Owners of heavy cruising yachts and small workboats want an autopilot that holds course for days, and a wheel that comes free at once when a hand takes it. They need a hydraulic linear drive that sits below deck and works the tiller arm on the rudder stock.

We sell through marine dealers. Their fitters lie in a cramped, salt-damp stern locker, so the drive must be fitted, filled, bled and serviced with common tools. A jammed rudder must not damage it, and without power the wheel must still steer.

The autopilot's controller supplies 12 V: a reversing output of 30 A, 34 A at peak, and a second output of 1 A that is live while the pilot steers.

We machine, assemble and test in-house. We buy castings, forgings, extrusions, sheet metal, plastic and rubber mouldings, springs, gears, heat treatment, finishing and catalogue parts.

| Target or limit | Value |
|---|---|
| Yearly volume | 600 |
| Peak thrust, push and pull | 11.8 kN |
| Continuous thrust | 4 kN |
| Speed, both ways | 25 mm/s |
| Stroke | 300 mm |
| Rudder swing; tiller radius | ±35°; 267 mm |
| Closed length, pivot to pivot | 600 mm at most |
| Rigid parts behind the fixed pivot | 150 mm at most |
| Height of the ram over its mounting face, level | 150 mm at most |
| Mount and tiller out of line | up to 4° |
| Drag at the tiller, power off, full stroke in 4 s | 250 N at most |
| Creep at 4 kN, motor stopped | 2 mm/min at most |
| Rated power, all consumers | 142 W |
| Dry mass without long hoses | 14 kg at most |
| Mount | four M8 on a 90 mm square |
| Tiller arm | 20 mm hole, 25 to 50 mm thick |
| Hose ports | G1/4 |

---

**What the rudder asks**

The worst load is 11.8 kN along the ram, in either direction, with the rod fully out. The everyday load is 4 kN. Two of the given figures disagree: ±35° on a 267 mm arm needs 2 × 267 × sin 35° = 306 mm, and the stroke is 300. I keep the stroke. The boat's rudder stops must then be set at 34°, so that they are reached before the piston's.

**Getting 300 mm of stroke into the locker**

1. **Single-rod ram.** A rod through both ends would give equal speeds. Its 300 mm tail would start about 65 mm ahead of the pivot and end 235 mm behind it, where 150 is allowed. A single rod closes to 540 mm.

2. **Bore 50, rod 20.** 11,800 N on 1,963 mm² is 60 bar, so the reliefs open at 62. A 40 mm bore would need 94 bar, and with this rod its push and pull would differ by 25% instead of 16%. Taken as a 20 mm bar over the whole 840 mm between pivots, the rod buckles at π² × 193,000 × 7,854 / 840² = 21 kN. A 16 mm rod would reach 8.7 kN on the same basis. The rod is 316, ground on its running length.

3. **Pump off the ram.** An 80 mm motor on top of the barrel would stand 190 mm high, against 150 allowed. Beside the barrel it would roll the ram over on its two ball joints. Pump and motor therefore stand on their own foot, joined to the ram by three hoses.

**Holding the thrust at a pivot that tilts**

4. **Bearing inside the manifold.** A GE20 spherical bearing sits 8 mm below the line of thrust. Under the block it would be at least 38 mm below, and the tipping moment would rise from 94 to 450 N·m. A pivot behind the block would take the hoses' place.

5. **Pin and foot.** The 316 pin bends most at its 29.2 mm root: 11,800 × 26.2 / 2,444 = 126 MPa, against a yield of 350. The foot is cast A356-T6. The two bolts on the side that lifts take about 11,800 × 72 / (2 × 103) = 4.1 kN each.

6. **Tiller pin.** Its 17 mm journal leaves the flange in a 5 mm radius, which a countersunk washer bridges. Bending there is 11,800 × 9 / 519 = 205 MPa nominal, and an estimated 310 with the notch effect. That is close to the 350 at which 316 bar yields, and if the pin breaks, the pilot loses the rudder. It is therefore of 17-4PH H1150, yield 725, and greased against salt. Under the flange the 20 mm shank sees up to 11,800 × 17.5 / 785 = 263 MPa nominal if the tiller gives the flange no support; the effect of its 1 mm radius, and fatigue, must be worked out before release.

**Oil to both ends of one barrel**

7. **Extruded 6063 barrel.** Its profile includes the corner lobes for the screws and a bead for the oil gallery, so no outside pipe can be knocked off. The thinnest wall is 3 mm: 6.2 × 25 / 3 = 52 MPa. Four M6 screws at each end replace long tie rods. In a full pull each carries 10.2 / 4 = 2.6 kN, and 12.2 / 4 = 3 kN if the piston is driven against its front stop. Scoops in the lobes let a ball-ended driver reach the screws at the manifold.

8. **Piston and cap.** An acetal guide ring keeps the aluminium piston off the anodised bore. A bronze bush guides the rod.

**Turning 130 W into thrust**

9. **Reversing gear pump.** A pump that ran all the time would need directional valves, and the controller offers one reversing output. Two gears of module 1, 14 teeth and 7 mm width move about 0.63 cm³ a turn, or 2.5 L/min at 4,000 rpm. That gives 21 mm/s out and 25 in.

10. **Motor.** 4 kN at 25 mm/s is 100 W, so a 130 W motor leaves room for a pump efficiency of 77%. At 62 bar the oil alone takes 6.2 × 630 / 2π = 0.62 N·m. With friction I expect 0.72 to 0.85, against the motor's peak of 0.9. A pump large enough for 25 mm/s outward would need 17% more, up to 0.99, and could stall. Pulling 11.8 kN takes 72 bar before seal friction. At 74 bar the pull would match the push's 12.2 kN, but that pump would take up to 0.99 × 74 / 62 = 1.18 N·m, or at least 41 A where the controller gives 34.

11. **Jammed rudder.** Two relief valves in the manifold limit the force. On them the motor draws at least 25 to 30 A (torque over 12 V / 419 rad/s), which the controller may keep feeding. A self-resetting thermal cut-out in the red lead protects the windings.

**Holding course, then letting go**

12. **Lock valves.** Two ball valves in the pump hold the oil when the motor stops. Delivery pressure drives a shuttle that first opens the returning side to the reservoir, then lifts that side's ball.

13. **Clutch.** A normally open solenoid valve joins both chambers and the reservoir, so loss of power frees the wheel. The drive can't sense a hand on the wheel: the controller must cut the 1 A output, and the release time is to be tested. Full stroke in 4 s pushes 7.4 L/min through the rod side's 6.5 mm gallery, at 3.7 m/s. The spool is lapped to 0.01 mm of play, because that gap leaks while the ram holds.

14. **Reservoir.** The rod displaces 94 cm³ over a stroke, and the reservoir takes it up. It is translucent HDPE, so the level shows, and is mounted above the pump so that oil runs down to the suction valves.

**Making 600 a year**

- Foot: sand cast, T6, then milled at the pin seat, bolt faces and underside. Draft is 2°.
- Barrel and pump foot: sawn from extrusions. The barrel is bored, honed and anodised.
- Manifold, valve body and gear housing: milled 6061. Their passages are straight drillings, apart from the milled oil pockets beside the gears.
- Pump halves: dowel holes, bush seats and the housing's gear pockets are cut in one set-up per half, within 0.015 mm.
- Pins, rod, piston, bush, adjusters and plugs: turned.
- Gears: 16MnCr5, hobbed, hardened and ground.
- Reservoir: blow moulded with its neck thread; holes cut afterwards.
- Bought: motor, clutch cartridge and coil, spherical bearing, rod end, seals, fittings, the reservoir's hose elbow, vented cap, and crimped, proof-tested hoses.

**Leads and hoses**

The motor's two leads pass a ferrite sleeve. The clutch has a DIN 43650 plug. Each ram hose has about 1 m free to flex as the ram swings.

**Assembly and service**

1. Wash all hydraulic parts. Fit relief valves and clutch cartridge to the manifold.
2. Slip the retainer over the swivel pin, clip the bearing on above it, and screw the retainer into the manifold.
3. Slide rod and piston in from the barrel's rear, so the seal never crosses the gallery hole. Fit cap and eye.
4. Screw barrel to manifold. Lower the ram into the foot over its foam washer and fit the circlip.
5. Build both pump halves, add coupling and motor, and close the pump on its dowels.
6. Connect hoses, middle one first, while a spanner has room.
7. Fill, bleed both lines at the manifold, and test stroke time, creep and relief pressure.

Brushes, lock valves and relief adjusters can be reached from outside.

**Check against the brief**

| Target | Verdict |
|---|---|
| Volume 600 | processes suit yearly batches; machining and test hours for 600 are still to be worked out |
| Peak thrust | push to be tested: 12.2 kN at 62 bar, less seal friction (if short, the full side's relief must be set higher); pull missed: 10.2 kN |
| Continuous 4 kN | to be tested; pull needs an estimated 0.29 to 0.34 N·m, and 130 W at 4,000 rpm is only 0.31, so the upper figure needs a stronger motor; the test must run for days |
| Speed | missed outward, 21 mm/s; inward 25.5 before leakage, so a loss over 2% misses here too and needs a larger pump; to be tested under load |
| Stroke | met, 300 mm |
| Rudder swing | missed, ±34° (±35° needs 306 mm of stroke or a 261 mm arm), with only about 1 mm of ram travel to spare at each end, so the foot must be placed to suit |
| Closed length | met, 540 mm |
| Behind pivot | met, 104 mm to the hose ferrules |
| Height | met, 128 mm over the bleed screws |
| Out of line 4° | met; swivel stops at 5.2°, eye allows 5° |
| Drag | to be tested; valve and passages about 160 N, seals extra; if they take over 90 N, the bypass must be widened |
| Creep | to be tested; estimate 1.2 mm/min |
| Rated power | missed; ratings add up to 130 + 12 = 142 W, but 130 W is shaft power and the motor alone may draw 13 A × 12 V = 156 W, so 168 W in all; input to be tested; current on the reliefs may pass the 30 A limit, which would take a stronger controller |
| Dry mass | estimate 12 kg, to be weighed |
| Mount, ports | met; four 9 mm holes for M8 on a 90 mm square, G1/4 adaptors |
| Tiller arm | met, 20 mm shank, arms of 19 to 58 mm |
| Jammed rudder | reliefs and cut-out fitted; to be tested |
| Salt-damp locker | not shown; the aluminium blocks need a specified coating, and the zinc-plated clutch sleeve a salt-spray test |
| Common tools | 6, 10, 13, 19 and 27 mm spanners for fitting, a 5 mm hex key for bleeding, a flat screwdriver for brushes and reliefs; reach in the locker to be tried |

One more weak spot: the reservoir line has no relief of its own, so it must stay open in service. Blocked, it would lock the rod and so the wheel, even without power. A tap could be left shut, so a plain hose elbow joins the hose to the reservoir, which is drained before the hose comes off. A kinked or clogged hose could still block it, so a guarded route or a second return must be settled before release.

Will you accept ±34° of rudder, 21 mm/s outward, 10.2 kN of pull and 168 W? Full speed and pull need a larger pump and motor, a stronger spring that sets the rod side's relief to 74 bar, and at least 41 A; 142 W needs a slower ram at 4 kN.

The model that follows has none of these changes; your answer decides them.

design.py (build123d, millimetres) builds the pieces and their assembly, and ends with product, the parts list, where each made piece names the folder of its shop programs. Its other words: bodies: what moves as one, the first standing still; joins: how the copies of a body hold; joints: a tree, each at 0 in the pose drawn; holds_by: the pair that keeps a setting, or hand, or load; stops: copies that meet at the end of a range; couples: gears, screws, belts and cables; followers: pushed along until they touch; springs: their two ends; cables: drawn only; order: each copy with the way it comes from, and how far; show: about six seconds of the product at work; stands: false if it is held, hung or bolted down; mounted: what a wall, door or bench holds; comes_out: pulls right out; beside: lies by the product; bends: pressed aside as the other moves; part_of: the larger machine; posed: set so for the photo, and falls to its stop; carries: the load of its use; yearly: how many are made in a year; spec: the ratings, loads, sizes and flows of such a product; turn: leaves its place by turning; lead: screwed in along its way; drives: what moves each axis; tools: tool points with their payload; tolerances: datums, sizes and fits that matter, by piece. Part 1 of 3:

FILE: design.py
"""Split hydraulic linear autopilot drive: ram on a swivel foot, reversing gear pump, reservoir and fitting kit."""
from collections import namedtuple
from math import acos, asin, atan, atan2, cos, degrees, hypot, pi, radians, sin, sqrt, tan

from build123d import *


X, Y, Z = Vector(1, 0, 0), Vector(0, 1, 0), Vector(0, 0, 1)
UP = (Align.CENTER, Align.CENTER, Align.MIN)

# ---------------------------------------------------------------- threads and holes
Thread = namedtuple("Thread", "d pitch core")
M3, M4, M5, M6 = Thread(3, 0.5, 2.5), Thread(4, 0.7, 3.3), Thread(5, 0.8, 4.2), Thread(6, 1, 5)
M10F, M12F, M14F = Thread(10, 1, 9), Thread(12, 1.5, 10.5), Thread(14, 1.5, 12.5)
M8F, M14X1, M20F = Thread(8, 1, 7), Thread(14, 1, 13), Thread(20, 1.5, 18.5)
G14 = Thread(13.157, 1.337, 11.8)  # G1/4, ISO 228
UNC34 = Thread(19.05, 2.54, 16.5)  # 3/4-10 UNC
RELIEF_W = 2.5  # thread run-out groove
DRILL_POINT, SEAL_LEAD = 140, 20  # the cone that leads an O-ring into its bore, to the axis (ISO 3601-2)

Step = namedtuple("Step", "kind d depth pitch start", defaults=[0, 0])
Holes = namedtuple("Holes", "name mouths along steps")


def drilled(d, depth):
    return [Step("drill", d, depth)]


def flat_bottomed(d, depth):
    return [Step("flat", d, depth)]


def milled(d, depth):
    return [Step("mill", d, depth)]


def sunk(d, start=0):
    """A countersink, or on a large bore a chamfer."""
    return [Step("sink", d, start + (d / 2 if d < 15 else 2), start=start)]


def led_in(d, mouth, start):
    """The cone from mouth down to the bore d, beginning at the depth start."""
    return [Step("lead", mouth, start + (mouth - d) / 2 / tan(radians(SEAL_LEAD)), start=start)]


def grooved(d, start, width):
    return [Step("groove", d, start + width, start=start)]


def reamed(d, depth):
    return drilled(d - 0.2, depth + 0.6) + [Step("ream", d, depth)]


def bored(d, depth):
    return flat_bottomed(round(d - 0.4, 1), depth) + [Step("bore", d, depth)]


def tapped(thread, depth, drill_depth=None):
    core = drilled(thread.core, drill_depth or depth + 3 * thread.pitch)
    return core + sunk(thread.d + 0.4) + [Step("tap", thread.d, depth, thread.pitch)]


def relief(thread):
    """Diameter of the run-out groove of an outside thread."""
    return round(thread.d - 1.5 * thread.pitch, 1)


def corners(a, b):
    return [(i * a, j * b) for i in (-1, 1) for j in (-1, 1)]


# ---------------------------------------------------------------- main sizes
RAM_Z = 80
CLOSED, STROKE = 540, 300
BORE, ROD_D = 50, 20
RUN = 0.04  # play of running and slip fits, off the shaft
SPIGOT_PLAY = 0.1  # of the barrel's spigots: room for the anodising, and for the swell of the pressed bush

# ---------------------------------------------------------------- foot and swivel
FOOT_W, FOOT_T, FOOT_R, FOOT_EDGE, FOOT_DRAFT = 116, 18, 14, 3, 2
FOOT_PITCH, FOOT_HOLE, FOOT_SPOT_D = 90, 9, 17  # four M8 bolts
DOME_D, DOME_H, BOSS_D, BOSS_H = 100, 30, 50, 42
CLIP_POCKET_D, CLIP_POCKET_H, CLIP_PLAY = 46, 5, 0.3
PIN_SHANK, PIN_COLLAR, PIN_COLLAR_H, PIN_ROOT, PIN_NECK, PIN_NECK_H, PIN_SHOULDER = 32, 35.5, 2.5, 29.2, 28.4, 10, 24
Circlip = namedtuple("Circlip", "groove width thickness margin back lug")
FOOT_CLIP, BALL_CLIP = Circlip(30.3, 1.6, 1.5, 2.6, 3.6, 5.2), Circlip(19, 1.3, 1.2, 1.5, 2.6, 4)  # DIN 471, 32 and 20
SWIVEL_Z, SWIVEL_TILT, SWIVEL_TURN = 72, 5, 10  # 8 under the line of thrust, as near as the clutch lets it
GE_BORE, GE_OD, GE_BALL, GE_BALL_W, GE_RING_W = 20, 35, 29, 16, 12  # GE20 spherical plain bearing, ISO 12240-1
RETAINER_D, RETAINER_T, RETAINER_BORE, RETAINER_MOUTH, RETAINER_PCD, RETAINER_GAP = 56, 4, 32.4, 33.6, 45, 0.2  # its mouth meets the pin's neck just past the full tilt
SWIVEL_SEAL_D, SWIVEL_SEAL_T = 48, 8  # foam, squeezed by 2, of which full tilt takes 1.6 at its bore: it keeps spray out of the bearing
RETAINER_SCREWS = [(RETAINER_PCD / 2 * cos(radians(a)), RETAINER_PCD / 2 * sin(radians(a))) for a in (60, 180, 300)]
FOOT_HOLES = [
    Holes("pin seat", [(0, 0, BOSS_H)], -Z, bored(PIN_SHANK, BOSS_H - CLIP_POCKET_H + 1) + sunk(PIN_SHANK + 1.2)),
    Holes("bolt holes", [(x, y, FOOT_T) for x, y in corners(FOOT_PITCH / 2, FOOT_PITCH / 2)], -Z, flat_bottomed(FOOT_SPOT_D, 1.5) + drilled(FOOT_HOLE, FOOT_T + 0.5)),
    Holes("circlip pocket", [(0, 0, 0)], Z, milled(CLIP_POCKET_D, CLIP_POCKET_H)),
]

# ---------------------------------------------------------------- barrel and front cap
BARREL_X, BARREL_L = 65, 372
LOBE_AT, LOBE_R, WAIST_AT, BLEND_R = 24, 6.5, 28, 5
GALLERY_AT, GALLERY_D, BEAD_R = 32, 6.5, 6.5  # the gallery and the ways to the clutch pass the 10 L/min of hand steering
BARREL_W = 2 * (LOBE_AT + LOBE_R)
LUG_L, SCOOP_AT, SCOOP_FLAT, SCOOP_END = 15, 28.7, 70, 110  # a straight ball-ended driver reaches each screw along its scoop, 7 degrees off its axis
BORE_LEAD = (0.6, 1.6)  # lead-in for the seals: a side, long
CROSS_HOLE_D, CROSS_HOLE_AT = 7, 22.5  # from the barrel's front end
SPIGOT_L, SPIGOT_GROOVE_AT, SPIGOT_GROOVE_W, SPIGOT_GROOVE_D, SPIGOT_LEAD = 10, 3.2, 3.3, 46, 1  # O-ring 46 x 2.5
GALLERY_SEAL = (10.2, 1.2)  # O-ring 7 x 1.5, with a land of 1.3 toward the bore
CAP_T, CAP_EDGE, CAP_SINK = 19, 0.5, 6.5
ROD_BUSH_OD, ROD_BUSH_L, ROD_BUSH_TIGHT, ROD_WAY = 30, 17, 0.08, 20.4  # pressing closes the bush's bore by 0.04
ROD_SEAL_OD, ROD_SEAL_AT, ROD_SEAL_W, WIPER_W = 28, ROD_BUSH_L - SPIGOT_L, 6.3, 4
TIE_SCREWS = corners(LOBE_AT, LOBE_AT)
BARREL_HOLES = [
    Holes("manifold screws", [(x, y, 0) for x, y in TIE_SCREWS], Z, drilled(6.6, LUG_L + 1)),
    Holes("cap screws", [(x, y, BARREL_L) for x, y in TIE_SCREWS], -Z, tapped(M6, 14)),
    Holes("gallery cross hole", [(-BORE / 2 + 3, 0, BARREL_L - CROSS_HOLE_AT + GALLERY_AT - BORE / 2 + 3)], (-X - Z).normalized(), drilled(CROSS_HOLE_D, 14)),
]
CAP_HOLES = [
    Holes("cap screws", [(x, y, CAP_T) for x, y in TIE_SCREWS], -Z, flat_bottomed(10.5, CAP_SINK) + drilled(6.6, CAP_T + 0.5)),
    Holes("gallery seal", [(-GALLERY_AT, 0, 0)], Z, flat_bottomed(*GALLERY_SEAL)),
]

# ---------------------------------------------------------------- rod, piston and eye
ROD_X = BARREL_X + SPIGOT_L
PISTON_AT, PISTON_L, PISTON_D, PISTON_NOSE_D, PISTON_NOSE_L = 9, 43, 49.6, 40, 10
PISTON_THREAD_L, PILOT_D, PILOT_GROOVE_AT, PILOT_GROOVE_W, PILOT_GROOVE_D = 20, 16, 38, 2.7, 13
SEAL_AT, SEAL_W, SEAL_ROOT, BACKUP_T = 20, 7.6, 44, 1.4  # O-ring 44 x 3.5 between two backup rings
GUIDE_AT, GUIDE_W, GUIDE_ROOT = 3, 10, 47  # at the rear, 30 from the rod bush at full stroke
PISTON_HOLES = [Holes("pin spanner", [(0, y, 0) for y in (-17, 17)], Z, drilled(5, 6))]
ROD_L, ROD_THREAD_L, ROD_FLATS, ROD_FLAT_L = 433, 28, 17, 10
ROD_EDGE, ROD_LEAD = 0.3, (0.75, 2)  # the chamfer at the piston, and the lead-in for the seals: a side, long
EYE_OD, EYE_T, EYE_BORE, EYE_BALL, EYE_BALL_W = 36, 11, 17, 25, 14  # the ball is size 17 of ISO 12240 series E
EYE_RACE_D, EYE_COLLAR = 29, 22
EYE_L, EYE_SHANK, EYE_THREAD_L, EYE_TILT, RUDDER_ANGLE, TILLER_R = 50, 20, 22, 5, 35, 267
THIN_NUT_14 = 7

# ---------------------------------------------------------------- manifold (heights from the ram's axis)
MAN_REAR, MAN_STEP, MAN_W, MAN_BOTTOM, MAN_TOP, MAN_LOW_TOP, MAN_EDGE = -35, 23, 76, -32, 43, 38, 1
LINE_Y, LINE_Z, TANK_LINE_Z = 23, 15, 27  # A is the far port, B the near one, T between them
PORT = tapped(G14, 12, 15)
BLEED_PORT = tapped(M10F, 8.5, 10.5)
TAPER_PLUG_L = 8  # DIN 906 M8 x 1, flush and with thread sealant: they close drillings of the reservoir line only
TAPER_PORT = tapped(M8F, TAPER_PLUG_L + 1.5, TAPER_PLUG_L + 3.5)
BLEED_X, TANK_PLUG = 2, (5, -2)
RELIEF_X, RELIEF_ZS, RELIEF_SEAT_Y, RELIEF_BORE = 38, (0, -17), -4, 10.5  # rod side, full side
SEAT_OD, SEAT_ID, SEAT_L, SEAT_TIGHT, BALL_D = 10, 4, 5, 0.035, 6  # in an H6 bore a seat holds 1.5 kN when hot, against 0.42 kN of oil
BALL_LIFT = sqrt(BALL_D**2 - SEAT_ID**2) / 2  # the ball's centre above its seat
CUP_D, CUP_FROM, CUP_TO, SPRING_PILOT_D, SPRING_PILOT_L = 9.6, 1.3, 5, 6, 4
ADJUSTER_L, ADJUSTER_THREAD_L, ADJUSTER_GROOVE_AT, ADJUSTER_GROOVE_W, ADJUSTER_GROOVE_D = 18, 8, 1.2, 2.1, 8.1  # 1.2 out to 1 in: 50 to 72 bar
ADJUSTER_SLOT = (2, 2.5)
Spring = namedtuple("Spring", "wire outer coils free fitted")
RELIEF_SPRING = Spring(1.4, 9.4, 6, 22.6, 16.5)  # 78 N on the 4 mm seat: 62 bar
RELIEF_DEPTH = MAN_W / 2 - RELIEF_SEAT_Y
RELIEF_CAVITY = tapped(M14X1, 10.8, 12.5) + led_in(RELIEF_BORE, 11.6, 12.5) + reamed(RELIEF_BORE, RELIEF_DEPTH - 2.5) + bored(SEAT_OD, RELIEF_DEPTH + SEAT_L)
CLUTCH_BORES = (16, 14)
CLUTCH_CAVITY = (tapped(M20F, 11, 19) + led_in(CLUTCH_BORES[0], 17.6, 19) + reamed(CLUTCH_BORES[0], 39)
                 + led_in(CLUTCH_BORES[1], 15.5, 39.6) + reamed(CLUTCH_BORES[1], 47.5) + drilled(12, 65))
GALLERY_LINK = Vector(BLEED_X - BARREL_X, GALLERY_AT - LINE_Y, 0)
SWIVEL_DEPTH = SWIVEL_Z + GE_RING_W / 2 - RAM_Z - MAN_BOTTOM
MANIFOLD_HOLES = [  # all drillings
    Holes("ports A and B", [(MAN_REAR, y, LINE_Z) for y in (LINE_Y, -LINE_Y)], X, PORT + drilled(7, -MAN_REAR)),
    Holes("port T", [(MAN_REAR, 0, TANK_LINE_Z)], X, PORT + drilled(6, RELIEF_X - MAN_REAR)),
    Holes("clutch cavity", [(0, -MAN_W / 2, LINE_Z)], Y, CLUTCH_CAVITY),
    Holes("rod side relief", [(RELIEF_X, MAN_W / 2, RELIEF_ZS[0])], -Y, RELIEF_CAVITY + drilled(5, 66)),
    Holes("full side relief", [(RELIEF_X, MAN_W / 2, RELIEF_ZS[1])], -Y, RELIEF_CAVITY + drilled(5, 50)),
    Holes("bleed A", [(BLEED_X, LINE_Y, MAN_TOP)], -Z, BLEED_PORT + drilled(6, MAN_TOP - LINE_Z)),
    Holes("bleed B", [(BLEED_X, -LINE_Y, MAN_TOP)], -Z, BLEED_PORT + drilled(7, MAN_TOP + 1)),
    Holes("clutch to T", [(*TANK_PLUG, MAN_TOP)], -Z, TAPER_PORT + drilled(6, MAN_TOP - LINE_Z)),
    Holes("reliefs to T", [(RELIEF_X, 0, MAN_BOTTOM)], Z, TAPER_PORT + drilled(6, TANK_LINE_Z - MAN_BOTTOM)),
    Holes("swivel seat", [(0, 0, MAN_BOTTOM)], Z, milled(RETAINER_D + 0.4, RETAINER_T + RETAINER_GAP) + sunk(GE_OD + 1, RETAINER_T + RETAINER_GAP)
          + bored(GE_OD, SWIVEL_DEPTH) + flat_bottomed(30, SWIVEL_DEPTH + 6.5)),
    Holes("retainer screws", [(x, y, MAN_BOTTOM + RETAINER_T + RETAINER_GAP) for x, y in RETAINER_SCREWS], Z, tapped(M4, 9)),
    Holes("barrel screws", [(BARREL_X, y, z) for y, z in TIE_SCREWS], -X, tapped(M6, 17)),
    Holes("gallery seal", [(BARREL_X, -GALLERY_AT, 0)], -X, flat_bottomed(*GALLERY_SEAL)),
    Holes("full side line", [(ROD_X, 13.7, 11)], -X, drilled(8, ROD_X)),
    Holes("full side relief feed", [(ROD_X, -12, RELIEF_ZS[1] + 2)], -X, drilled(5, ROD_X - RELIEF_X)),
    Holes("rod side line", [(BARREL_X, -GALLERY_AT, 0)], GALLERY_LINK.normalized(), drilled(GALLERY_D, GALLERY_LINK.length)),
]

# ---------------------------------------------------------------- clutch valve (lengths out from the manifold's face)
CLUTCH_HEX, CLUTCH_HEX_H, CLUTCH_TUBE, CLUTCH_TRAVEL = 27, 6, 13, 4
# Hard over in 4 seconds, the open bypass loses about 1 bar in all: 160 N at the eye
CLUTCH_SPOOL_D, CLUTCH_GROOVE_D, CLUTCH_WAY_D, CLUTCH_HOLE_D = 9, 7.6, 6.4, 3
CLUTCH_PLAY = 0.01  # the spool is lapped to its sleeve: shut, this gap alone holds the ram
CLUTCH_PORTS, CLUTCH_SEALS, CLUTCH_NOSE = (-15, -36), (-26.5, -44), -47  # B and T; A at the nose
ARMATURE_FROM, ARMATURE_TO, CLUTCH_SPRING_AT = 10, 34, 24
COIL_W, COIL_L, COIL_R, COIL_NUT_D, COIL_NUT_H = 44, 48, 4, 22, 12
COIL_FLUTES, COIL_FLUTE_AT, COIL_FLUTE_PITCH, COIL_PIPS = 6, -17, 2.5, [(4, -4), (17, -4)]
BLADE_PITCH, BLADE_L, SOCKET_W = 18, 12, 28  # DIN 43650 form A
PLUG_AT, PLUG_L, PLUG_W, PLUG_H, PLUG_SHIFT, PLUG_SINK, GLAND_AT, GLAND_L = 24, 44, 52, 42, 3, 10, 47, 8
PLUG_SEAMS = (3, 12)  # of its gasket and its contact insert, from the coil
CORE_D, CORE_AT = 2.5, 3

# ---------------------------------------------------------------- pump (lengths from the joint face, heights from the motor's axis)
PUMP_AT = Vector(-9, 400, 48)
MODULE, TEETH, PRESSURE_ANGLE, BACKLASH, GEAR_W = 1, 14, 25, 0.06, 7  # 0.63 cc a turn
CENTRES, GEAR_OD = MODULE * TEETH, MODULE * (TEETH + 2)
JOURNAL_D, BUSH_OD, BUSH_L, JOURNAL_PLAY, SHAFT_DRAIN_D = 6, 8, 8, 0.03, 2.5  # wrapped bushes, ISO 3547
BUSH_SUNK, BUSH_MOUTH, BUSH_STOP_D = 0.3, 8.5, 6.6  # each stops on a shoulder, under the side face, which keeps a land of 1.5 to the tooth roots
END_PLAY = 0.02  # each pair of gears is ground to the measured depth of its housing's pockets, so the play holds within 0.005
UNDERCUT_D, UNDERCUT_W = 5.7, 1.2  # of each journal at the gear's face
# Relief grooves in both side faces let the oil out from between two pairs of teeth; the land between them is the base pitch, seen along the pitch line
TRAP_LAND, TRAP_W, TRAP_DEPTH, TRAP_R, TRAP_TO = round(pi * MODULE * cos(radians(PRESSURE_ANGLE))**2, 1), 3.2, 1, 1, 9
SHAFT_SEAL_AT, SHAFT_SEAL_OD, SHAFT_SEAL_W, CHAMBER_AT = 17.5, 16, 7, 27.5
SEAL_CLIP = Circlip(16.8, 1.1, 1, 1.2, 2, 3.8)  # DIN 472, 16
COUPLING_AT, COUPLING_D, COUPLING_L, TANG_L, TANG_PLAY, SLOT_LEAD = 28, 16, 15, 6, 0.1, 0.6
PUMP_TANG, MOTOR_TANG, TANG_RAMP = 3, 4, 30  # the ramps lead the seal's lip onto the shaft
HOUSING_L, HOUSING_W, HOUSING_H, HOUSING_D, HOUSING_FLANGE = 36, 74, 68, 78, 6
MOTOR_SCREW_AT, SCREW_SCOOP_W, MOTOR_SPIGOT_D, MOTOR_SPIGOT_L = 29, 11, 36, 3  # the motor's face: a spigot and two M6
KIDNEY_W, KIDNEY_FROM, KIDNEY_TO, SUCTION_SLOT = 5, 4, 11, (4, 3)
BODY_L, BODY_W, BODY_TOP, BODY_BOTTOM, BODY_EDGE = 37, 66, 41, -22, 2
VALVE_X, VALVE_Z, PORT_PITCH = -23, 10, 22
FACE_GROOVE = (39.4, 43.6, 1.2)  # O-ring 40 x 1.5: inner, outer, deep
CASE_SEAL_Z = 4.5
SHUTTLE_D, SHUTTLE_PLAY, SHUTTLE_WAIST, SHUTTLE_PIN, SHUTTLE_TRAVEL = 8, 0.02, 5, 2.5, 2.7  # its bore runs from seat to seat, so both lands stay guided
LAND_FROM, LAND_TO, PIN_TO, LOCK_SEAT_Y, LOCK_LIFT = 3.6, 7, 15, 17, 1.5
# A land uncovers its spill hole after 0.65, before the pin meets the ball after 1.24: the returning side is at T, and a lock valve opens at a quarter of its load
SPILL_Y, SPILL_D, GEAR_PORT_Y, GEAR_PORT_Z = 5.5, 2.5, 10, CENTRES / 2 + 1
LOCK_HEX, LOCK_HEAD_H, LOCK_THREAD_L, LOCK_NOSE_D, LOCK_NOSE_L, LOCK_HOLLOW = 19, 6, 11, 8, 12.1, (5, 10.5)
PLUG_SEAL_T, PORT_SEAL_T = 1.5, 2
LOCK_BALL_Y = LOCK_SEAT_Y + BALL_LIFT
LOCK_SPRING_END = BODY_W / 2 + PLUG_SEAL_T - LOCK_NOSE_L + LOCK_HOLLOW[1]
LOCK_SPRING = Spring(0.4, 4.6, 8, 12.5, round(LOCK_SPRING_END - LOCK_BALL_Y - sqrt(BALL_D**2 - 3.8**2) / 2, 2))  # opens at 0.4 bar
SUCTION_AT, SUCTION_BALL_D, SUCTION_SEAT_D, SUCTION_DEPTH, SUCTION_POCKET = (12.5, -5), 5, 3.5, 5, (4.2, 10)
SUCTION_BALL_X = sqrt(SUCTION_BALL_D**2 - SUCTION_SEAT_D**2) / 2 - SUCTION_DEPTH
SUCTION_LIFT = round(-SUCTION_BALL_X - sqrt(SUCTION_BALL_D**2 - SUCTION_POCKET[0]**2) / 2, 2)  # until the ball meets the mouth of its spring's pocket
SUCTION_SPRING = Spring(0.25, 3.6, 12, 12.5, round(SUCTION_POCKET[1] - SUCTION_BALL_X - sqrt(SUCTION_BALL_D**2 - 3.1**2) / 2, 2))  # opens at 0.1 bar, so an emptied side refills through both balls
BODY_SCREWS, BODY_SINK = [(-11, 28), (11, 28), (-22, -14), (22, -14)], 5.5
DOWELS = [(-26, 14), (26, 14)]
PUMP_POSITION = 0.015  # the zone of dowel holes, bush seats and gear pockets, which each half of the pump gets in one set-up
SUCTIONS = [(side * SUCTION_AT[0], SUCTION_AT[1]) for side in (1, -1)]
LOCK_DEPTH = BODY_W / 2 - LOCK_SEAT_Y
LOCK_CAVITY = tapped(M12F, 12, LOCK_DEPTH - 1.5) + bored(SEAT_OD, LOCK_DEPTH + SEAT_L) + sunk(SHUTTLE_D + 0.4, LOCK_DEPTH + SEAT_L)
BUSH_SEAT = bored(BUSH_OD, BUSH_SUNK + BUSH_L) + sunk(BUSH_MOUTH)
BODY_HOLES = [  # all drillings
    Holes("ports A and B", [(VALVE_X, y, BODY_TOP) for y in (PORT_PITCH, -PORT_PITCH)], -Z, PORT + drilled(5, BODY_TOP - VALVE_Z)),
    Holes("port T", [(VALVE_X, 0, BODY_TOP)], -Z, PORT + drilled(4, BODY_TOP - SUCTION_AT[1])),
    Holes("lock valve B and shuttle bore", [(VALVE_X, -BODY_W / 2, VALVE_Z)], Y, LOCK_CAVITY + reamed(SHUTTLE_D, BODY_W / 2 + LOCK_SEAT_Y - SEAT_L + 2)),
    Holes("lock valve A", [(VALVE_X, BODY_W / 2, VALVE_Z)], -Y, LOCK_CAVITY),
    Holes("suction gallery", [(VALVE_X, BODY_W / 2, SUCTION_AT[1])], -Y, TAPER_PORT + drilled(5, BODY_W / 2 + SUCTION_AT[0] + 1)),
    Holes("drive bush", [(0, 0, 0)], -X, BUSH_SEAT + drilled(SHAFT_DRAIN_D, -VALVE_X)),
    Holes("idler bush", [(0, 0, CENTRES)], -X, BUSH_SEAT),
    Holes("idler drain", [(-BUSH_SUNK - BUSH_L, 0, CENTRES + 2.5)], -X, drilled(SHAFT_DRAIN_D, -VALVE_X - BUSH_SUNK - BUSH_L)),
    Holes("gear ports", [(0, y, GEAR_PORT_Z) for y in (GEAR_PORT_Y, -GEAR_PORT_Y)], -X, drilled(5, -VALVE_X)),
    Holes("spill holes", [(0, y, GEAR_PORT_Z) for y in (SPILL_Y, -SPILL_Y)], -X, drilled(SPILL_D, -VALVE_X)),
    Holes("suction valves", [(0, y, z) for y, z in SUCTIONS], -X, flat_bottomed(6.5, SUCTION_DEPTH) + drilled(SUCTION_SEAT_D, -VALVE_X)),
    Holes("dowels", [(0, y, z) for y, z in DOWELS], -X, reamed(4, 6.5) + sunk(4.6)),
    Holes("body screws", [(-BODY_L, y, z) for y, z in BODY_SCREWS], X, flat_bottomed(9.5, BODY_SINK) + drilled(5.5, BODY_L + 0.5)),
]
GEAR_POCKET = GEAR_W + END_PLAY
HOUSING_HOLES = [
    Holes("gear pockets", [(0, 0, 0), (0, 0, CENTRES)], X, bored(GEAR_OD + RUN, GEAR_POCKET)),
    Holes("bush seats", [(GEAR_POCKET, 0, z) for z in (0, CENTRES)], X, BUSH_SEAT),
    Holes("shaft way", [(GEAR_POCKET + BUSH_SUNK + BUSH_L, 0, 0)], X, drilled(BUSH_STOP_D, 3)),
    Holes("suction springs", [(0, y, z) for y, z in SUCTIONS], X, flat_bottomed(*SUCTION_POCKET)),
    Holes("dowels", [(0, y, z) for y, z in DOWELS], X, reamed(4, 6) + sunk(4.6)),
    Holes("body screws", [(0, y, z) for y, z in BODY_SCREWS], X, tapped(M5, 15)),
    Holes("shaft seal and motor spigot", [(HOUSING_L, 0, 0)], -X, milled(MOTOR_SPIGOT_D, MOTOR_SPIGOT_L + 0.5) + sunk(MOTOR_SPIGOT_D + 1.2)
          + flat_bottomed(20, HOUSING_L - CHAMBER_AT) + sunk(SHAFT_SEAL_OD + 1, HOUSING_L - CHAMBER_AT) + bored(SHAFT_SEAL_OD, HOUSING_L - SHAFT_SEAL_AT)
          + grooved(SEAL_CLIP.groove, HOUSING_L - SHAFT_SEAL_AT - SHAFT_SEAL_W - SEAL_CLIP.width, SEAL_CLIP.width)),
    Holes("motor screws", [(HOUSING_L, y, 0) for y in (MOTOR_SCREW_AT, -MOTOR_SCREW_AT)], -X, drilled(6.6, HOUSING_FLANGE + 1)),
]

# ---------------------------------------------------------------- motor (lengths from its mounting face) and its foot
FLANGE_D, FLANGE_L, SHIELD_D, SHIELD_L = 80, 16, 76, 28
CAN_D, CAN_ID, CAN_L, END_L, REGISTER_L = 70, 63, 105, 35, 3
CAN_END = SHIELD_L + CAN_L
MOTOR_L = CAN_END + END_L
MOTOR_BEARINGS = (12, MOTOR_L - 10)  # 608
ROTOR_D, STACK_FROM, STACK_TO, WINDING_L, COMMUTATOR_D = 49, 41, 121, 12, 22
CUT_OUT, CUT_OUT_AT = (4, 8, 12), 24  # a bimetal switch in the red lead, beside the brushes
BRUSH_AT, BRUSH_BOSS_D, BRUSH_CAP_D, BRUSH_CAP_AT, BRUSH_L = 148, 27, 21, 31, 12
LEAD_D, LEAD_ATS, LEAD_ANGLE = 4, (143, 153), 30
TIE_BOLT_AT = 27.5
CRADLE_AT, CRADLE_L, CRADLE_W, CRADLE_T, CRADLE_TOP, LEG_AT = 65, 74, 104, 3.5, 35, 28
# The motor comes with a steel pad welded under its can. Four M5 go into its blind holes, so the can stays shut
PAD_L, PAD_W, PAD_Z, PAD_TAP, CRADLE_PLAY = 64, 42, 8.5, 8, 0.5
CRADLE_SCREWS = corners(24, 14)
SLOT_W, SLOT_PITCH = 6.6, (58, 90)  # four M6 bolts, clear of the motor for a socket
CRADLE_HOLES = [Holes("motor screws", [(x, y, PAD_Z - CRADLE_T) for x, y in CRADLE_SCREWS], Z, drilled(5.5, CRADLE_T + 1))]
FERRITE_AT, FERRITE = Vector(228, 352, 8), (16, 9, 17)
HANK_AT, HANK_R = Vector(284, 342, 0), 40

# ---------------------------------------------------------------- fittings: G1/4 with 60 degree cones, BS 5200
FITTING_HEX, FITTING_BORE, CONE_D = 19, 6, 10.5
ADAPTOR_STUD, ADAPTOR_HEX_H, ADAPTOR_H, NUT_GRIP = 10, 8, 23, 8
NUT_L, NUT_THREAD_L, NUT_ROOM_L, NUT_HOLE = 18, 10.5, 14, 9.2
TAIL_NOSE_D, TAIL_HEAD_D, TAIL_SHANK_D, TAIL_BARB_D, TAIL_BORE, BARB_PITCH, BARBS = 7.5, 11.2, 9, 8.8, 5.5, 5, 5
FERRULE_AT, FERRULE_L, FERRULE_COLLAR, FERRULE_WALL, CRIMP_PITCH = 21, 33, 3, 2, 8
TAIL_LOCK_D, TAIL_RIDGE, CRIMP_SQUEEZE = 8, 1.5, 0.25  # the collar is crimped into a groove, and the ferrule's teeth bite a quarter into the hose's wall
HOSE_END_L = FERRULE_AT + FERRULE_L
HOSE_D, FEED_D, HOSE_BORE = 15, 12, 8
HOSE_WAYS = [  # from the ram to the pump: A (full side), T (reservoir) and B (rod side)
    [(-270, 43, 80), (-398, 80, 58), (-520, 195, 49), (-528, 310, 68), (-398, 389, 106), (-260, 415, 127)],
    [(-264, 6, 86), (-390, 42, 52), (-506, 142, 32), (-524, 276, 47), (-419, 364, 93), (-270, 397, 125)],
    [(-240, -39, 83), (-365, -42, 63), (-440, 44, 58), (-451, 189, 76), (-385, 320, 108), (-260, 373, 127)],
]
ELBOW_H, ELBOW_LEG, ELBOW_BODY = 43.5, 25, 17

# ---------------------------------------------------------------- reservoir (from the middle of its lower rear edge)
TANK_AT = Vector(142, 450, 493)
TANK_H, TANK_WALL, TANK_EDGE, TANK_DRAFT, TANK_FRONT_R = 163, 2.5, 7, 3, 36
TANK_DEPTH = 100
TANK_ROWS = [(0, 150), (16, 161), (36, 168), (139, 168), (152, 164), (TANK_H, 157)]  # height, width
EAR_SPAN, EAR_FROM, EAR_TO, EAR_T, EAR_R, EAR_PITCH, EAR_HOLE_Z, EAR_HOLE_D = 214, 34, 141, 5, 7, 190, 117, 12
NECK_Y, NECK_H, NECK = -50, 24, Thread(71, 6, 67)  # the DIN 71 canister neck, with its buttress thread S71 x 6
NECK_TURNS, NECK_THREAD_AT, NECK_PLAY = 1.5, 7.5, 0.4  # its first flank lies so far above the cap's mouth
THREAD_ROOT_W, THREAD_CREST_W, THREAD_FLANK = 2.8, 1, 10
LID_D, LID_SKIRT, LID_DOME, LID_WALL, LID_RIBS, LID_RIB_D, LID_FLAT_D = 80, 21, 13, 2.5, 12, 9, 18
GASKET_T, GASKET_SQUEEZE, LID_RING_W = 2, 0.4, 1.6  # a ring under the crown presses it on the neck's rim
BREATHER_D, BREATHER_H, BREATHER_STEM, BREATHER_L = 17, 3, 12, 12
OUTLET_X, OUTLET_DROP, OUTLET_FLANGE_D, OUTLET_BARB_L = -8, 19, 44, 34
# The hose elbow's rim seats on the floor's moulded side, so its recess alone sets the rubber washer's squeeze, however thick the floor is blown.
# Its flats key it in the floor and end below the thinnest wall. The nut takes 4 N m and threadlocker, over a wide washer
OUTLET_COLLAR_D, OUTLET_COLLAR_H, OUTLET_FLATS, OUTLET_PLAY, OUTLET_THREAD_L = 17, 1.6, 14, 0.4, 11
OUTLET_WASHER_D, OUTLET_WASHER_T, OUTLET_SQUEEZE, FLOOR_WASHER = 28, 4, 0.8, (37, 13, 3)
CLIP_AT, CLIP_W = 15, 9
TANK_HOLES = [Holes("ear holes", [(x, -EAR_T, EAR_HOLE_Z) for x in (-EAR_PITCH / 2, EAR_PITCH / 2)], Y, drilled(EAR_HOLE_D, EAR_T + 1))]
FEED_BENDS = [(-32, 280, 75), (101, 293, 210), (315, 245, 270), (468, 295, 110), (463, 452, 105), (296, 517, 280), (177, 474, 45)]  # corner x, z and radius

# ---------------------------------------------------------------- fitting kit
# The shank is tight in the tiller's 20 mm hole. The washer passes over it, so the nut clamps arms from 19 to 58 thick.
TILLER_THREAD_L, TILLER_RELIEF_W, TILLER_SHANK_D, TILLER_FLANGE_AT, TILLER_FLANGE = 63, 4, 20, 85, (30, 5)
TILLER_WASHER, TILLER_NUT, TILLER_NUT_AT = (37, 21, 3), (27, 17, 5), 25  # the nut: across flats, hexagon, collar
# The eye bends the journal, which leaves the flange in a wide radius. The seat washer bridges the radius
JOURNAL_ROOT_R, SHANK_ROOT_R, SEAT_WASHER_D, SEAT_WASHER_T, SEAT_WASHER_LAND = 5, 1, 30, 5, 0.5
EYE_WASHER = (30, 17, 3)
R_CLIP_D, R_CLIP_GRIP, R_CLIP_SEAT, R_CLIP_LOOP_AT, R_CLIP_LOOP_R, R_CLIP_BEND_R = 2.5, 0.2, (55, 122), 30, 8, 4  # its seat wraps the pin between these angles
EYE_WASHER_AT = TILLER_FLANGE_AT + TILLER_FLANGE[1] + SEAT_WASHER_T + EYE_BALL_W + 0.5  # the eye keeps 0.5 of end play
R_CLIP_AT = EYE_WASHER_AT + EYE_WASHER[2] + 1.5
TILLER_PIN_L = R_CLIP_AT + 7
TILLER_AT, TILLER_HEADING = Vector(-304, 358, 0), 73
LONG_BOLT_L, LONG_BOLT_AT, LONG_BOLT_STEP, LONG_BOLT_HEADING = 80, Vector(-211, 493, 7.5), Vector(30, -4, 0), 70
SHORT_BOLT_L, SHORT_BOLT_AT, SHORT_BOLT_STEP, SHORT_BOLT_HEADING = 40, Vector(-252, 383, 0), Vector(38, -11, 0), 76
PENNY_D = 25
TILLER_HOLES = [Holes("clip hole", [(EYE_BORE / 2, 0, R_CLIP_AT)], -X, drilled(3, EYE_BORE + 0.5))]


# ================================================================ sketch and feature helpers
def half_section(*points):
    """The section to revolve about Z, from corners (diameter, z) or (diameter, z, chamfer)."""
    spots = [Vector(p[0] / 2, p[1]) for p in points]
    outline = []
    for k, (point, spot) in enumerate(zip(points, spots)):
        neighbours = (spots[k - 1], spots[(k + 1) % len(spots)])
        outline += [spot + (n - spot).normalized() * point[2] for n in neighbours] if len(point) > 2 else [spot]
    with BuildSketch(Plane.XZ) as section:
        with BuildLine():
            Polyline(outline, close=True)
        make_face()
    return section.sketch


def groove(d, root, start, width):
    """Corners of a groove in the diameter d, in rising z."""
    return [(d, start), (root, start), (root, start + width), (d, start + width)]


def hole_section(steps):
    """The half section of a stepped hole that runs along Z from z = 0."""
    with BuildSketch(Plane.XZ) as section:
        for kind, d, depth, _, start in steps:
            point = d / 2 / tan(radians(DRILL_POINT / 2)) if kind == "drill" else 0
            mouth, rim = start if kind == "groove" else -0.5, start if kind in ("sink", "lead") else depth
            throat = d / 2 - (depth - rim) * (tan(radians(SEAL_LEAD)) if kind == "lead" else 1)
            Polygon((0, mouth), (d / 2, mouth), (d / 2, rim), *[(throat, depth)] * (0.01 < throat < d / 2), (0, depth + point), align=None)
    return section.sketch


def cut_holes(table):
    for holes in table:
        section = hole_section(holes.steps)
        for mouth in holes.mouths:
            revolve(Plane(mouth, z_dir=holes.along) * section, Axis(mouth, holes.along), mode=Mode.SUBTRACT)


def hexagon(flats, start, end):
    """Adds a hexagon along Z with its corners turned off at 30 degrees."""
    corner = flats / cos(radians(30))
    drop = (corner + 1 - flats) / 2 * tan(radians(30))
    with BuildPart() as prism:
        with BuildSketch(Plane.XY.offset(start)):
            RegularPolygon(flats / 2, 6, major_radius=False)
        extrude(amount=end - start)
        revolve(half_section((0, start), (flats - 0.4, start), (corner + 0.6, start + drop), (corner + 0.6, end - drop), (flats - 0.4, end), (0, end)), Axis.Z, mode=Mode.INTERSECT)
    add(prism.part)


def cone_length(large, small):
    """Length of a 60 degree sealing cone between two diameters."""
    return (large - small) / 2 / tan(radians(30))


def barrel_outline():
    with BuildSketch() as outline:
        with Locations(((BARREL_W / 2 - WAIST_AT) / 2, 0)):
            Rectangle(BARREL_W / 2 + WAIST_AT, 2 * LOBE_AT)
        Rectangle(2 * LOBE_AT, BARREL_W)
        with Locations(*TIE_SCREWS):
            Circle(LOBE_R)
        with Locations((-GALLERY_AT, 0)):
            Circle(BEAD_R)
        fillet([v for v in outline.vertices() if abs(v.X + WAIST_AT) < 0.01], BLEND_R)
    return outline.sketch


def scoop_section():
    """The scoop in a corner lobe, in the plane through the axis and that lobe."""
    top = LOBE_AT * sqrt(2) + LOBE_R
    with BuildSketch(Plane.XZ) as section:
        with BuildLine():
            Polyline((top, SCOOP_END), (top + 1, SCOOP_END), (top + 1, LUG_L), (SCOOP_AT, LUG_L), (SCOOP_AT, SCOOP_FLAT))
            TangentArc((SCOOP_AT, SCOOP_FLAT), (top, SCOOP_END), tangent=(0, 1))
        make_face()
    return section.sketch


def spigot_corners(way):
    """The spigot that enters the barrel, from its shoulder at z = 0 toward way."""
    d = BORE - SPIGOT_PLAY
    points = [(d, 0), *groove(d, SPIGOT_GROOVE_D, SPIGOT_GROOVE_AT, SPIGOT_GROOVE_W), (d, SPIGOT_L, SPIGOT_LEAD)]
    return [(p[0], way * p[1], *p[2:]) for p in points]


def gear_outline():
    pitch_r, tip_r, root_r = CENTRES / 2, GEAR_OD / 2, CENTRES / 2 - 1.25 * MODULE
    base_r = pitch_r * cos(radians(PRESSURE_ANGLE))

    def polar(r, angle):
        return (r * cos(angle), r * sin(angle))

    def involute(r):
        return tan(acos(base_r / r)) - acos(base_r / r)

    def half_tooth(r):
        return (pi * MODULE / 2 - BACKLASH) / CENTRES + involute(pitch_r) - involute(r)

    radii = [base_r + (tip_r - base_r) * k / 4 for k in range(5)]
    with BuildSketch() as outline:
        with BuildLine():
            for k in range(TEETH):
                middle, step = 2 * pi * k / TEETH, 2 * pi / TEETH
                rising = [polar(r, middle - half_tooth(r)) for r in radii]
                falling = [polar(r, middle + half_tooth(r)) for r in reversed(radii)]
                Spline(rising)
                ThreePointArc(rising[-1], polar(tip_r, middle), falling[0])
                Spline(falling)
                ThreePointArc(falling[-1], polar(root_r, middle + step / 2), polar(base_r, middle + step - half_tooth(base_r)))
        make_face()
    return outline.sketch


def housing_outline():
    with BuildSketch(Plane.YZ) as outline:
        Rectangle(HOUSING_W, HOUSING_H)
        Circle(HOUSING_D / 2, mode=Mode.INTERSECT)
    return outline.sketch


def trap_outline():
    """The two relief grooves beside the mesh."""
    with BuildSketch(Plane.YZ) as outline:
        with Locations(*[(side * (TRAP_LAND / 2 + TRAP_TO) / 2, CENTRES / 2) for side in (-1, 1)]):
            RectangleRounded(TRAP_TO - TRAP_LAND / 2, TRAP_W, TRAP_R)
    return outline.sketch


def cradle_outline():
    """Two legs with a cheek and a flange each, and the floor between them that the motor's pad stands on."""
    axis, r, inside = PUMP_AT.Z, CAN_D / 2 + CRADLE_PLAY, LEG_AT - CRADLE_T
    with BuildSketch(Plane.YZ) as outline:
        with Locations((0, axis)):
            Circle(r + CRADLE_T)
        Rectangle(CRADLE_W, 2 * CRADLE_TOP, mode=Mode.INTERSECT)
        Rectangle(2 * inside, 2 * CRADLE_TOP, mode=Mode.SUBTRACT)
        with Locations((0, PAD_Z)):
            Rectangle(2 * inside, CRADLE_T, align=(Align.CENTER, Align.MAX))
        for side in (-1, 1):
            with Locations((side * (LEG_AT - CRADLE_T / 2), 0)):
                Rectangle(CRADLE_T, CRADLE_TOP - 8, align=(Align.CENTER, Align.MIN))
            with Locations((side * (CRADLE_W / 2 + LEG_AT) / 2, 0)):
                Rectangle(CRADLE_W / 2 - LEG_AT, CRADLE_T, align=(Align.CENTER, Align.MIN))
        with Locations((0, axis)):
            Circle(r, mode=Mode.SUBTRACT)
        fillet(outline.vertices(), 0.6)
    return outline.sketch


def tank_plan(z, width, inset):
    lean = (TANK_DEPTH - 2 * inset) * tan(radians(TANK_DRAFT))
    half = width / 2 - inset
    with BuildSketch(Plane.XY.offset(z)) as plan:
        Polygon((-half + lean, inset - TANK_DEPTH), (half - lean, inset - TANK_DEPTH), (half, -inset), (-half, -inset), align=None)
        fillet(plan.vertices().group_by(Axis.Y)[0], TANK_FRONT_R - inset)
        fillet(plan.vertices().group_by(Axis.Y)[-1], TANK_EDGE + 1 - inset)
    return plan.sketch


def tank_body(inset):
    """The reservoir's outer skin, or with inset the room inside it, with its neck."""
    heights = [inset, *(row[0] for row in TANK_ROWS[1:-1]), TANK_H - inset]
    with BuildPart() as body:
        loft([tank_plan(z, width, inset) for z, (_, width) in zip(heights, TANK_ROWS)], ruled=True)
        ends = body.faces().filter_by(Plane.XY)
        fillet(ends.edges(), TANK_EDGE - inset)
        with Locations((0, NECK_Y, TANK_H - 2 * TANK_WALL)):
            Cylinder(NECK.core / 2 - inset, NECK_H + 2 * TANK_WALL, align=UP)
        fillet([e for e in body.edges(Select.NEW) if e.geom_type == GeomType.CIRCLE], TANK_WALL + inset)
    return body.part


def ear_outline():
    """Both ears, each blended into the shoulder above it."""
    with BuildSketch(Plane.XZ) as outline:
        with Locations((0, (EAR_FROM + EAR_TO) / 2)):
            RectangleRounded(EAR_SPAN, EAR_TO - EAR_FROM, EAR_R)
        with Locations((0, EAR_TO)):
            Rectangle(TANK_ROWS[-2][1] - 2, 2 * EAR_R + 1)
        fillet([v for v in outline.vertices() if abs(v.Y - EAR_TO) < 0.01 and abs(v.X) < TANK_ROWS[-2][1] / 2], EAR_R)
    return outline.sketch


def ear_fold(z, side):
    """The room's rear corners, where the walls fold into the pinched ears."""
    corner = [(side - 1, -TANK_EDGE - 1), (side - 1, 0.7 - EAR_T), (side + 0.3, -TANK_WALL)]
    with BuildSketch(Plane.XY.offset(z)) as fold:
        Polygon(*corner, *[(-x, y) for x, y in reversed(corner)], align=None)
    return fold.sketch


def outlet_outline(play):
    """The hose elbow's collar with its two flats, or with play the hole for it."""
    with BuildSketch() as outline:
        Circle((OUTLET_COLLAR_D + play) / 2)
        Rectangle(2 * OUTLET_COLLAR_D, OUTLET_FLATS + play, mode=Mode.INTERSECT)
        fillet(outline.vertices(), 2)
    return outline.sketch


def buttress_thread(root_d, crest_d, flank_at, back):
    """The rib of the neck (back = 1) or of the cap (back = -1). Their steep flanks bear on each other, from the height flank_at."""
    def flank(d):
        return flank_at + (d - NECK.core) / 2 * tan(radians(THREAD_FLANK))

    buried = root_d - back
    with BuildPart() as rib:
        with BuildSketch(Plane.XZ) as section:
            Polygon((buried / 2, flank(buried)), (crest_d / 2, flank(crest_d)), (crest_d / 2, flank(crest_d) + back * THREAD_CREST_W),
                    (root_d / 2, flank(root_d) + back * THREAD_ROOT_W), (buried / 2, flank(root_d) + back * THREAD_ROOT_W), align=None)
        sweep(section.sketch, Helix(NECK.pitch, NECK_TURNS * NECK.pitch, root_d / 2, (0, 0, flank_at), mode=Mode.PRIVATE), is_frenet=True)
    return rib.part


# ================================================================ made pieces: ram
def foot_casting(stock=0):
    """The foot as cast; stock stands on its underside and on the boss."""
    with BuildPart() as part:
        with BuildSketch(Plane.XY.offset(-stock)):
            grown = stock * tan(radians(FOOT_DRAFT))
            RectangleRounded(FOOT_W + 2 * grown, FOOT_W + 2 * grown, FOOT_R + grown)
        extrude(amount=FOOT_T + stock, taper=FOOT_DRAFT)
        fillet(part.edges().group_by(Axis.Z)[-1], FOOT_EDGE)
        top = BOSS_H + stock
        with BuildSketch(Plane.XZ) as dome:
            with BuildLine():
                rim = ThreePointArc((DOME_D / 2, FOOT_T), ((DOME_D + BOSS_D) / 4 + 1, FOOT_T + 0.7 * (DOME_H - FOOT_T)), (BOSS_D / 2, DOME_H))
                Polyline(rim @ 1, (BOSS_D / 2 - (top - DOME_H) * tan(radians(FOOT_DRAFT)), top), (0, top), (0, FOOT_T), rim @ 0)
            make_face()
            fillet([v for v in dome.vertices() if abs(v.Y - DOME_H) < 0.01], FOOT_EDGE)
        revolve(axis=Axis.Z)
    return part.part


def make_foot():
    with BuildPart() as part:
        add(foot_casting())
        cut_holes(FOOT_HOLES)
    return part.part


BALL_SEAT = SWIVEL_Z - GE_BALL_W / 2 - BOSS_H
FOOT_CLIP_AT, BALL_CLIP_AT = CLIP_POCKET_H - CLIP_PLAY - BOSS_H, BALL_SEAT + GE_BALL_W + 0.1
PIN_BOTTOM, PIN_TOP = FOOT_CLIP_AT - FOOT_CLIP.width - FOOT_CLIP.margin, BALL_CLIP_AT + BALL_CLIP.width + BALL_CLIP.margin


def make_swivel_pin():
    """z = 0 lies on the foot's boss."""
    shank, journal = PIN_SHANK - RUN, GE_BORE - RUN / 2
    with BuildPart() as part:
        revolve(half_section(
            (0, PIN_BOTTOM), (shank, PIN_BOTTOM, 0.8), *groove(shank, FOOT_CLIP.groove, FOOT_CLIP_AT - FOOT_CLIP.width, FOOT_CLIP.width),
            (shank, 0), (PIN_COLLAR, 0, 0.3), (PIN_COLLAR, PIN_COLLAR_H), (PIN_ROOT, PIN_COLLAR_H + 1.3), (PIN_NECK, PIN_NECK_H),
            (PIN_SHOULDER, BALL_SEAT - 2), (PIN_SHOULDER, BALL_SEAT, 0.3), (journal, BALL_SEAT),
            *groove(journal, BALL_CLIP.groove, BALL_CLIP_AT, BALL_CLIP.width), (journal, PIN_TOP, 0.5), (0, PIN_TOP)), Axis.Z)
    return part.part


RETAINER_H = SWIVEL_DEPTH - GE_RING_W
RETAINER_HOLES = [Holes("screws", [(x, y, 0) for x, y in RETAINER_SCREWS], Z, drilled(4.5, RETAINER_T + 0.5) + sunk(9.2))]


def make_retainer():
    """Holds the swivel bearing up against its shoulder."""
    with BuildPart() as part:
        revolve(half_section(
            (RETAINER_MOUTH, 0), (RETAINER_D, 0, 0.3), (RETAINER_D, RETAINER_T, 0.3), (GE_OD - 0.1, RETAINER_T),
            (GE_OD - 0.1, RETAINER_H, 0.3), (RETAINER_BORE, RETAINER_H), (RETAINER_BORE, RETAINER_T)), Axis.Z)
        cut_holes(RETAINER_HOLES)
    return part.part


def make_manifold():
    with BuildPart() as part:
        with BuildSketch(Plane.XZ):
            Polygon((MAN_REAR, MAN_BOTTOM), (BARREL_X, MAN_BOTTOM), (BARREL_X, MAN_LOW_TOP), (MAN_STEP, MAN_LOW_TOP), (MAN_STEP, MAN_TOP), (MAN_REAR, MAN_TOP), align=None)
        extrude(amount=MAN_W / 2, both=True)
        chamfer(part.edges().filter_by(Axis.X), MAN_EDGE)
        revolve(Plane.YZ.offset(BARREL_X) * half_section((0, 0), *spigot_corners(1), (0, SPIGOT_L)), Axis.X)
        cut_holes(MANIFOLD_HOLES)
    return part.part


def make_barrel():
    lead, lead_l = BORE_LEAD
    with BuildPart() as part:
        extrude(barrel_outline(), BARREL_L)
        revolve(half_section((0, 0), (BORE + 2 * lead, 0), (BORE, lead_l), (BORE, BARREL_L - lead_l), (BORE + 2 * lead, BARREL_L), (0, BARREL_L)), Axis.Z, mode=Mode.SUBTRACT)
        with Locations((-GALLERY_AT, 0, 0)):
            Cylinder(GALLERY_D / 2, BARREL_L, align=UP, mode=Mode.SUBTRACT)
        for angle in (45, 135, 225, 315):
            extrude(Rot(Z=angle) * scoop_section(), 15, both=True, mode=Mode.SUBTRACT)
        cut_holes(BARREL_HOLES)
    return part.part


def front_cap_blank(d):
    """The cap's round faces on a disc of the diameter d; z = 0 lies on the barrel's end."""
    seal_end, wiper_at = ROD_SEAL_AT + ROD_SEAL_W, CAP_T - WIPER_W
    return make_turned(  # spigot, bush seat, seal groove and wiper seat
        (d, CAP_T), (d, 0), *spigot_corners(-1), (ROD_BUSH_OD, -SPIGOT_L, 0.5), (ROD_BUSH_OD, ROD_SEAL_AT), (ROD_SEAL_OD, ROD_SEAL_AT, 0.3),
        (ROD_SEAL_OD, seal_end), (ROD_WAY, seal_end), (ROD_WAY, wiper_at), (ROD_SEAL_OD, wiper_at), (ROD_SEAL_OD, CAP_T, 0.5))


def make_front_cap():
    with BuildPart() as part:
        extrude(barrel_outline(), CAP_T)
        chamfer(part.edges().group_by(Axis.Z)[-1], CAP_EDGE)
        extrude(barrel_outline(), -SPIGOT_L)
        add(front_cap_blank(2 * BARREL_W), mode=Mode.INTERSECT)
        cut_holes(CAP_HOLES)
    return part.part


def make_rod_bush():
    """Guides the rod and closes the seal's groove."""
    d, bore = ROD_BUSH_OD + ROD_BUSH_TIGHT, ROD_D + RUN + ROD_BUSH_TIGHT / 2
    with BuildPart() as part:
        revolve(half_section((bore, 0, 0.5), (d, 0, 0.3), (d, ROD_BUSH_L, 0.6), (bore, ROD_BUSH_L, 0.5)), Axis.Z)
    return part.part


ROD_PILOT_AT, ROD_SHOULDER, ROD_FRONT = PISTON_AT + PISTON_THREAD_L + 1, PISTON_AT + PISTON_L, ROD_L - ROD_THREAD_L
ROD_FLAT_AT = ROD_FRONT - 3 - ROD_FLAT_L

def make_rod():
    d, pilot, neck = ROD_D - RUN, PILOT_D - RUN, relief(M14F)
    with BuildPart() as part:
        revolve(half_section(
            (0, 0), (M14F.d, 0, 1.2), (M14F.d, ROD_PILOT_AT - RELIEF_W), (neck, ROD_PILOT_AT - RELIEF_W), (neck, ROD_PILOT_AT), (pilot, ROD_PILOT_AT, 0.5),
            *groove(pilot, PILOT_GROOVE_D, PILOT_GROOVE_AT, PILOT_GROOVE_W), (pilot, ROD_SHOULDER), (d, ROD_SHOULDER, ROD_EDGE),
            (d, ROD_FRONT - ROD_LEAD[1]), (d - 2 * ROD_LEAD[0], ROD_FRONT), (neck, ROD_FRONT), (neck, ROD_FRONT + RELIEF_W), (M14F.d, ROD_FRONT + RELIEF_W),
            (M14F.d, ROD_L, 1.2), (0, ROD_L)), Axis.Z)
        with Locations(*[(0, side * (ROD_FLATS / 2 + 2), ROD_FLAT_AT) for side in (-1, 1)]):
            Box(ROD_D, 4, ROD_FLAT_L, align=UP, mode=Mode.SUBTRACT)  # spanner flats
    return part.part


def make_piston():
    land_end = PISTON_L - PISTON_NOSE_L
    with BuildPart() as part:
        revolve(half_section(
            (M14F.d, 0, 0.3), (PISTON_D, 0, 1), *groove(PISTON_D, GUIDE_ROOT, GUIDE_AT, GUIDE_W), *groove(PISTON_D, SEAL_ROOT, SEAL_AT, SEAL_W),
            (PISTON_D, land_end, 1), (PISTON_NOSE_D, land_end), (PISTON_NOSE_D, PISTON_L, 0.5),
            (PILOT_D, PISTON_L, 0.6), (PILOT_D, PISTON_THREAD_L), (M14F.d, PISTON_THREAD_L)), Axis.Z)
        cut_holes(PISTON_HOLES)
    return part.part


def make_valve_seat():
    """z = 0 is the edge that the ball seals on."""
    d = SEAT_OD + SEAT_TIGHT
    with BuildPart() as part:
        revolve(half_section((SEAT_ID, -SEAT_L), (d, -SEAT_L, 0.4), (d, 0), (SEAT_ID, 0)), Axis.Z)
    return part.part


CUP_APEX = BALL_D / 2 * sqrt(2)


def make_spring_cup():
    """z = 0 is the centre of the relief ball, which lies in its 90 degree cone."""
    top = CUP_TO + SPRING_PILOT_L
    with BuildPart() as part:
        revolve(half_section(
            (0, CUP_APEX), (2 * (CUP_APEX - CUP_FROM), CUP_FROM), (CUP_D, CUP_FROM, 0.4), (CUP_D, CUP_TO),
            (SPRING_PILOT_D, CUP_TO), (SPRING_PILOT_D, top, 0.5), (0, top)), Axis.Z)
    return part.part


def make_adjuster():
    """Sets a relief spring, which bears on z = 0."""
    land, thread_at, neck = RELIEF_BORE - 2 * RUN, ADJUSTER_L - ADJUSTER_THREAD_L, relief(M14X1)
    with BuildPart() as part:
        revolve(half_section(
            (0, -SPRING_PILOT_L), (SPRING_PILOT_D, -SPRING_PILOT_L, 0.5), (SPRING_PILOT_D, 0), (land, 0, 0.4),
            *groove(land, ADJUSTER_GROOVE_D, ADJUSTER_GROOVE_AT, ADJUSTER_GROOVE_W), (land, thread_at - RELIEF_W), (neck, thread_at - RELIEF_W), (neck, thread_at),
            (M14X1.d, thread_at), (M14X1.d, ADJUSTER_L, 0.8), (0, ADJUSTER_L)), Axis.Z)
        with Locations((0, 0, ADJUSTER_L - ADJUSTER_SLOT[1])):
            Box(M14X1.d + 1, *ADJUSTER_SLOT, align=UP, mode=Mode.SUBTRACT)
    return part.part


def make_tube(outer, inner, length):
    with BuildPart() as part:
        with BuildSketch():
            Circle(outer / 2)
            Circle(inner / 2, mode=Mode.SUBTRACT)
        extrude(amount=length)
    return part.part


def make_spring(spring):
    return make_tube(spring.outer, spring.outer - 2 * spring.wire, spring.fitted)


def make_relief_spring():
    return make_spring(RELIEF_SPRING)


def make_lock_spring():
    return make_spring(LOCK_SPRING)


def make_suction_spring():
    return make_spring(SUCTION_SPRING)


def make_tiller_pin():
    flange_d, flange_t = TILLER_FLANGE
    run_out, eye, seat = TILLER_THREAD_L - TILLER_RELIEF_W, EYE_BORE - RUN, TILLER_FLANGE_AT + flange_t
    with BuildPart() as part:
        revolve(half_section(
            (0, 0), (UNC34.d, 0, 1.8), (UNC34.d, run_out), (relief(UNC34), run_out), (relief(UNC34), TILLER_THREAD_L),
            (TILLER_SHANK_D, TILLER_THREAD_L, (TILLER_SHANK_D - UNC34.d) / 2), (TILLER_SHANK_D, TILLER_FLANGE_AT), (flange_d, TILLER_FLANGE_AT, 0.5),
            (flange_d, seat, 0.5), (eye, seat), (eye, TILLER_PIN_L, 1.5), (0, TILLER_PIN_L)), Axis.Z)
        for z, radius in ((TILLER_FLANGE_AT, SHANK_ROOT_R), (seat, JOURNAL_ROOT_R)):
            fillet(part.edges().filter_by(GeomType.CIRCLE).filter_by_position(Axis.Z, z - 0.01, z + 0.01).sort_by(SortBy.RADIUS)[0], radius)
        cut_holes(TILLER_HOLES)
    return part.part


def make_seat_washer():
    """Lies on the tiller pin's flange, countersunk over its root radius, and carries the eye's ball."""
    bore = EYE_BORE + 0.1
    return make_turned(
        (bore + 2 * JOURNAL_ROOT_R, 0), (SEAT_WASHER_D, 0, 0.3), (SEAT_WASHER_D, SEAT_WASHER_T, 0.3), (bore, SEAT_WASHER_T), (bore, SEAT_WASHER_T - SEAT_WASHER_LAND))


# ================================================================ made pieces: pump
def make_valve_body():
    inner, outer, deep = FACE_GROOVE
    with BuildPart() as part:
        with BuildSketch(Plane.YZ):
            with Locations((0, (BODY_TOP + BODY_BOTTOM) / 2)):
                Rectangle(BODY_W, BODY_TOP - BODY_BOTTOM)
        extrude(amount=-BODY_L)
        with BuildSketch(Plane.YZ):
            with Locations((0, CASE_SEAL_Z)):
                Circle(outer / 2)
                Circle(inner / 2, mode=Mode.SUBTRACT)
        extrude(amount=-deep, mode=Mode.SUBTRACT)
        chamfer(part.edges().group_by(Axis.X)[0], BODY_EDGE)
        cut_holes(BODY_HOLES)
        extrude(trap_outline(), TRAP_DEPTH, dir=-X, mode=Mode.SUBTRACT)
    return part.part


def make_gear_housing():
    with BuildPart() as part:
        extrude(housing_outline(), HOUSING_L)
        with BuildSketch(Plane.YZ):
            with Locations(*[(side * (MOTOR_SCREW_AT + 5), 0) for side in (-1, 1)]):
                SlotCenterToCenter(10, SCREW_SCOOP_W)
        extrude(amount=HOUSING_L - HOUSING_FLANGE, mode=Mode.SUBTRACT)
        for side in (-1, 1):
            kidney_end = (side * KIDNEY_TO, CENTRES / 2)
            with BuildSketch(Plane.YZ):  # inlet and outlet beside the mesh
                SlotArc(Edge.make_line((side * KIDNEY_FROM, CENTRES / 2), kidney_end), KIDNEY_W)
            extrude(amount=GEAR_W - 2, mode=Mode.SUBTRACT)
            with BuildSketch(Plane.YZ):  # way from the suction valve
                SlotArc(Edge.make_line(kidney_end, (side * SUCTION_AT[0], SUCTION_AT[1])), SUCTION_SLOT[0])
            extrude(amount=SUCTION_SLOT[1], mode=Mode.SUBTRACT)
        cut_holes(HOUSING_HOLES)
        extrude(trap_outline(), GEAR_POCKET + TRAP_DEPTH, dir=X, mode=Mode.SUBTRACT)
    return part.part
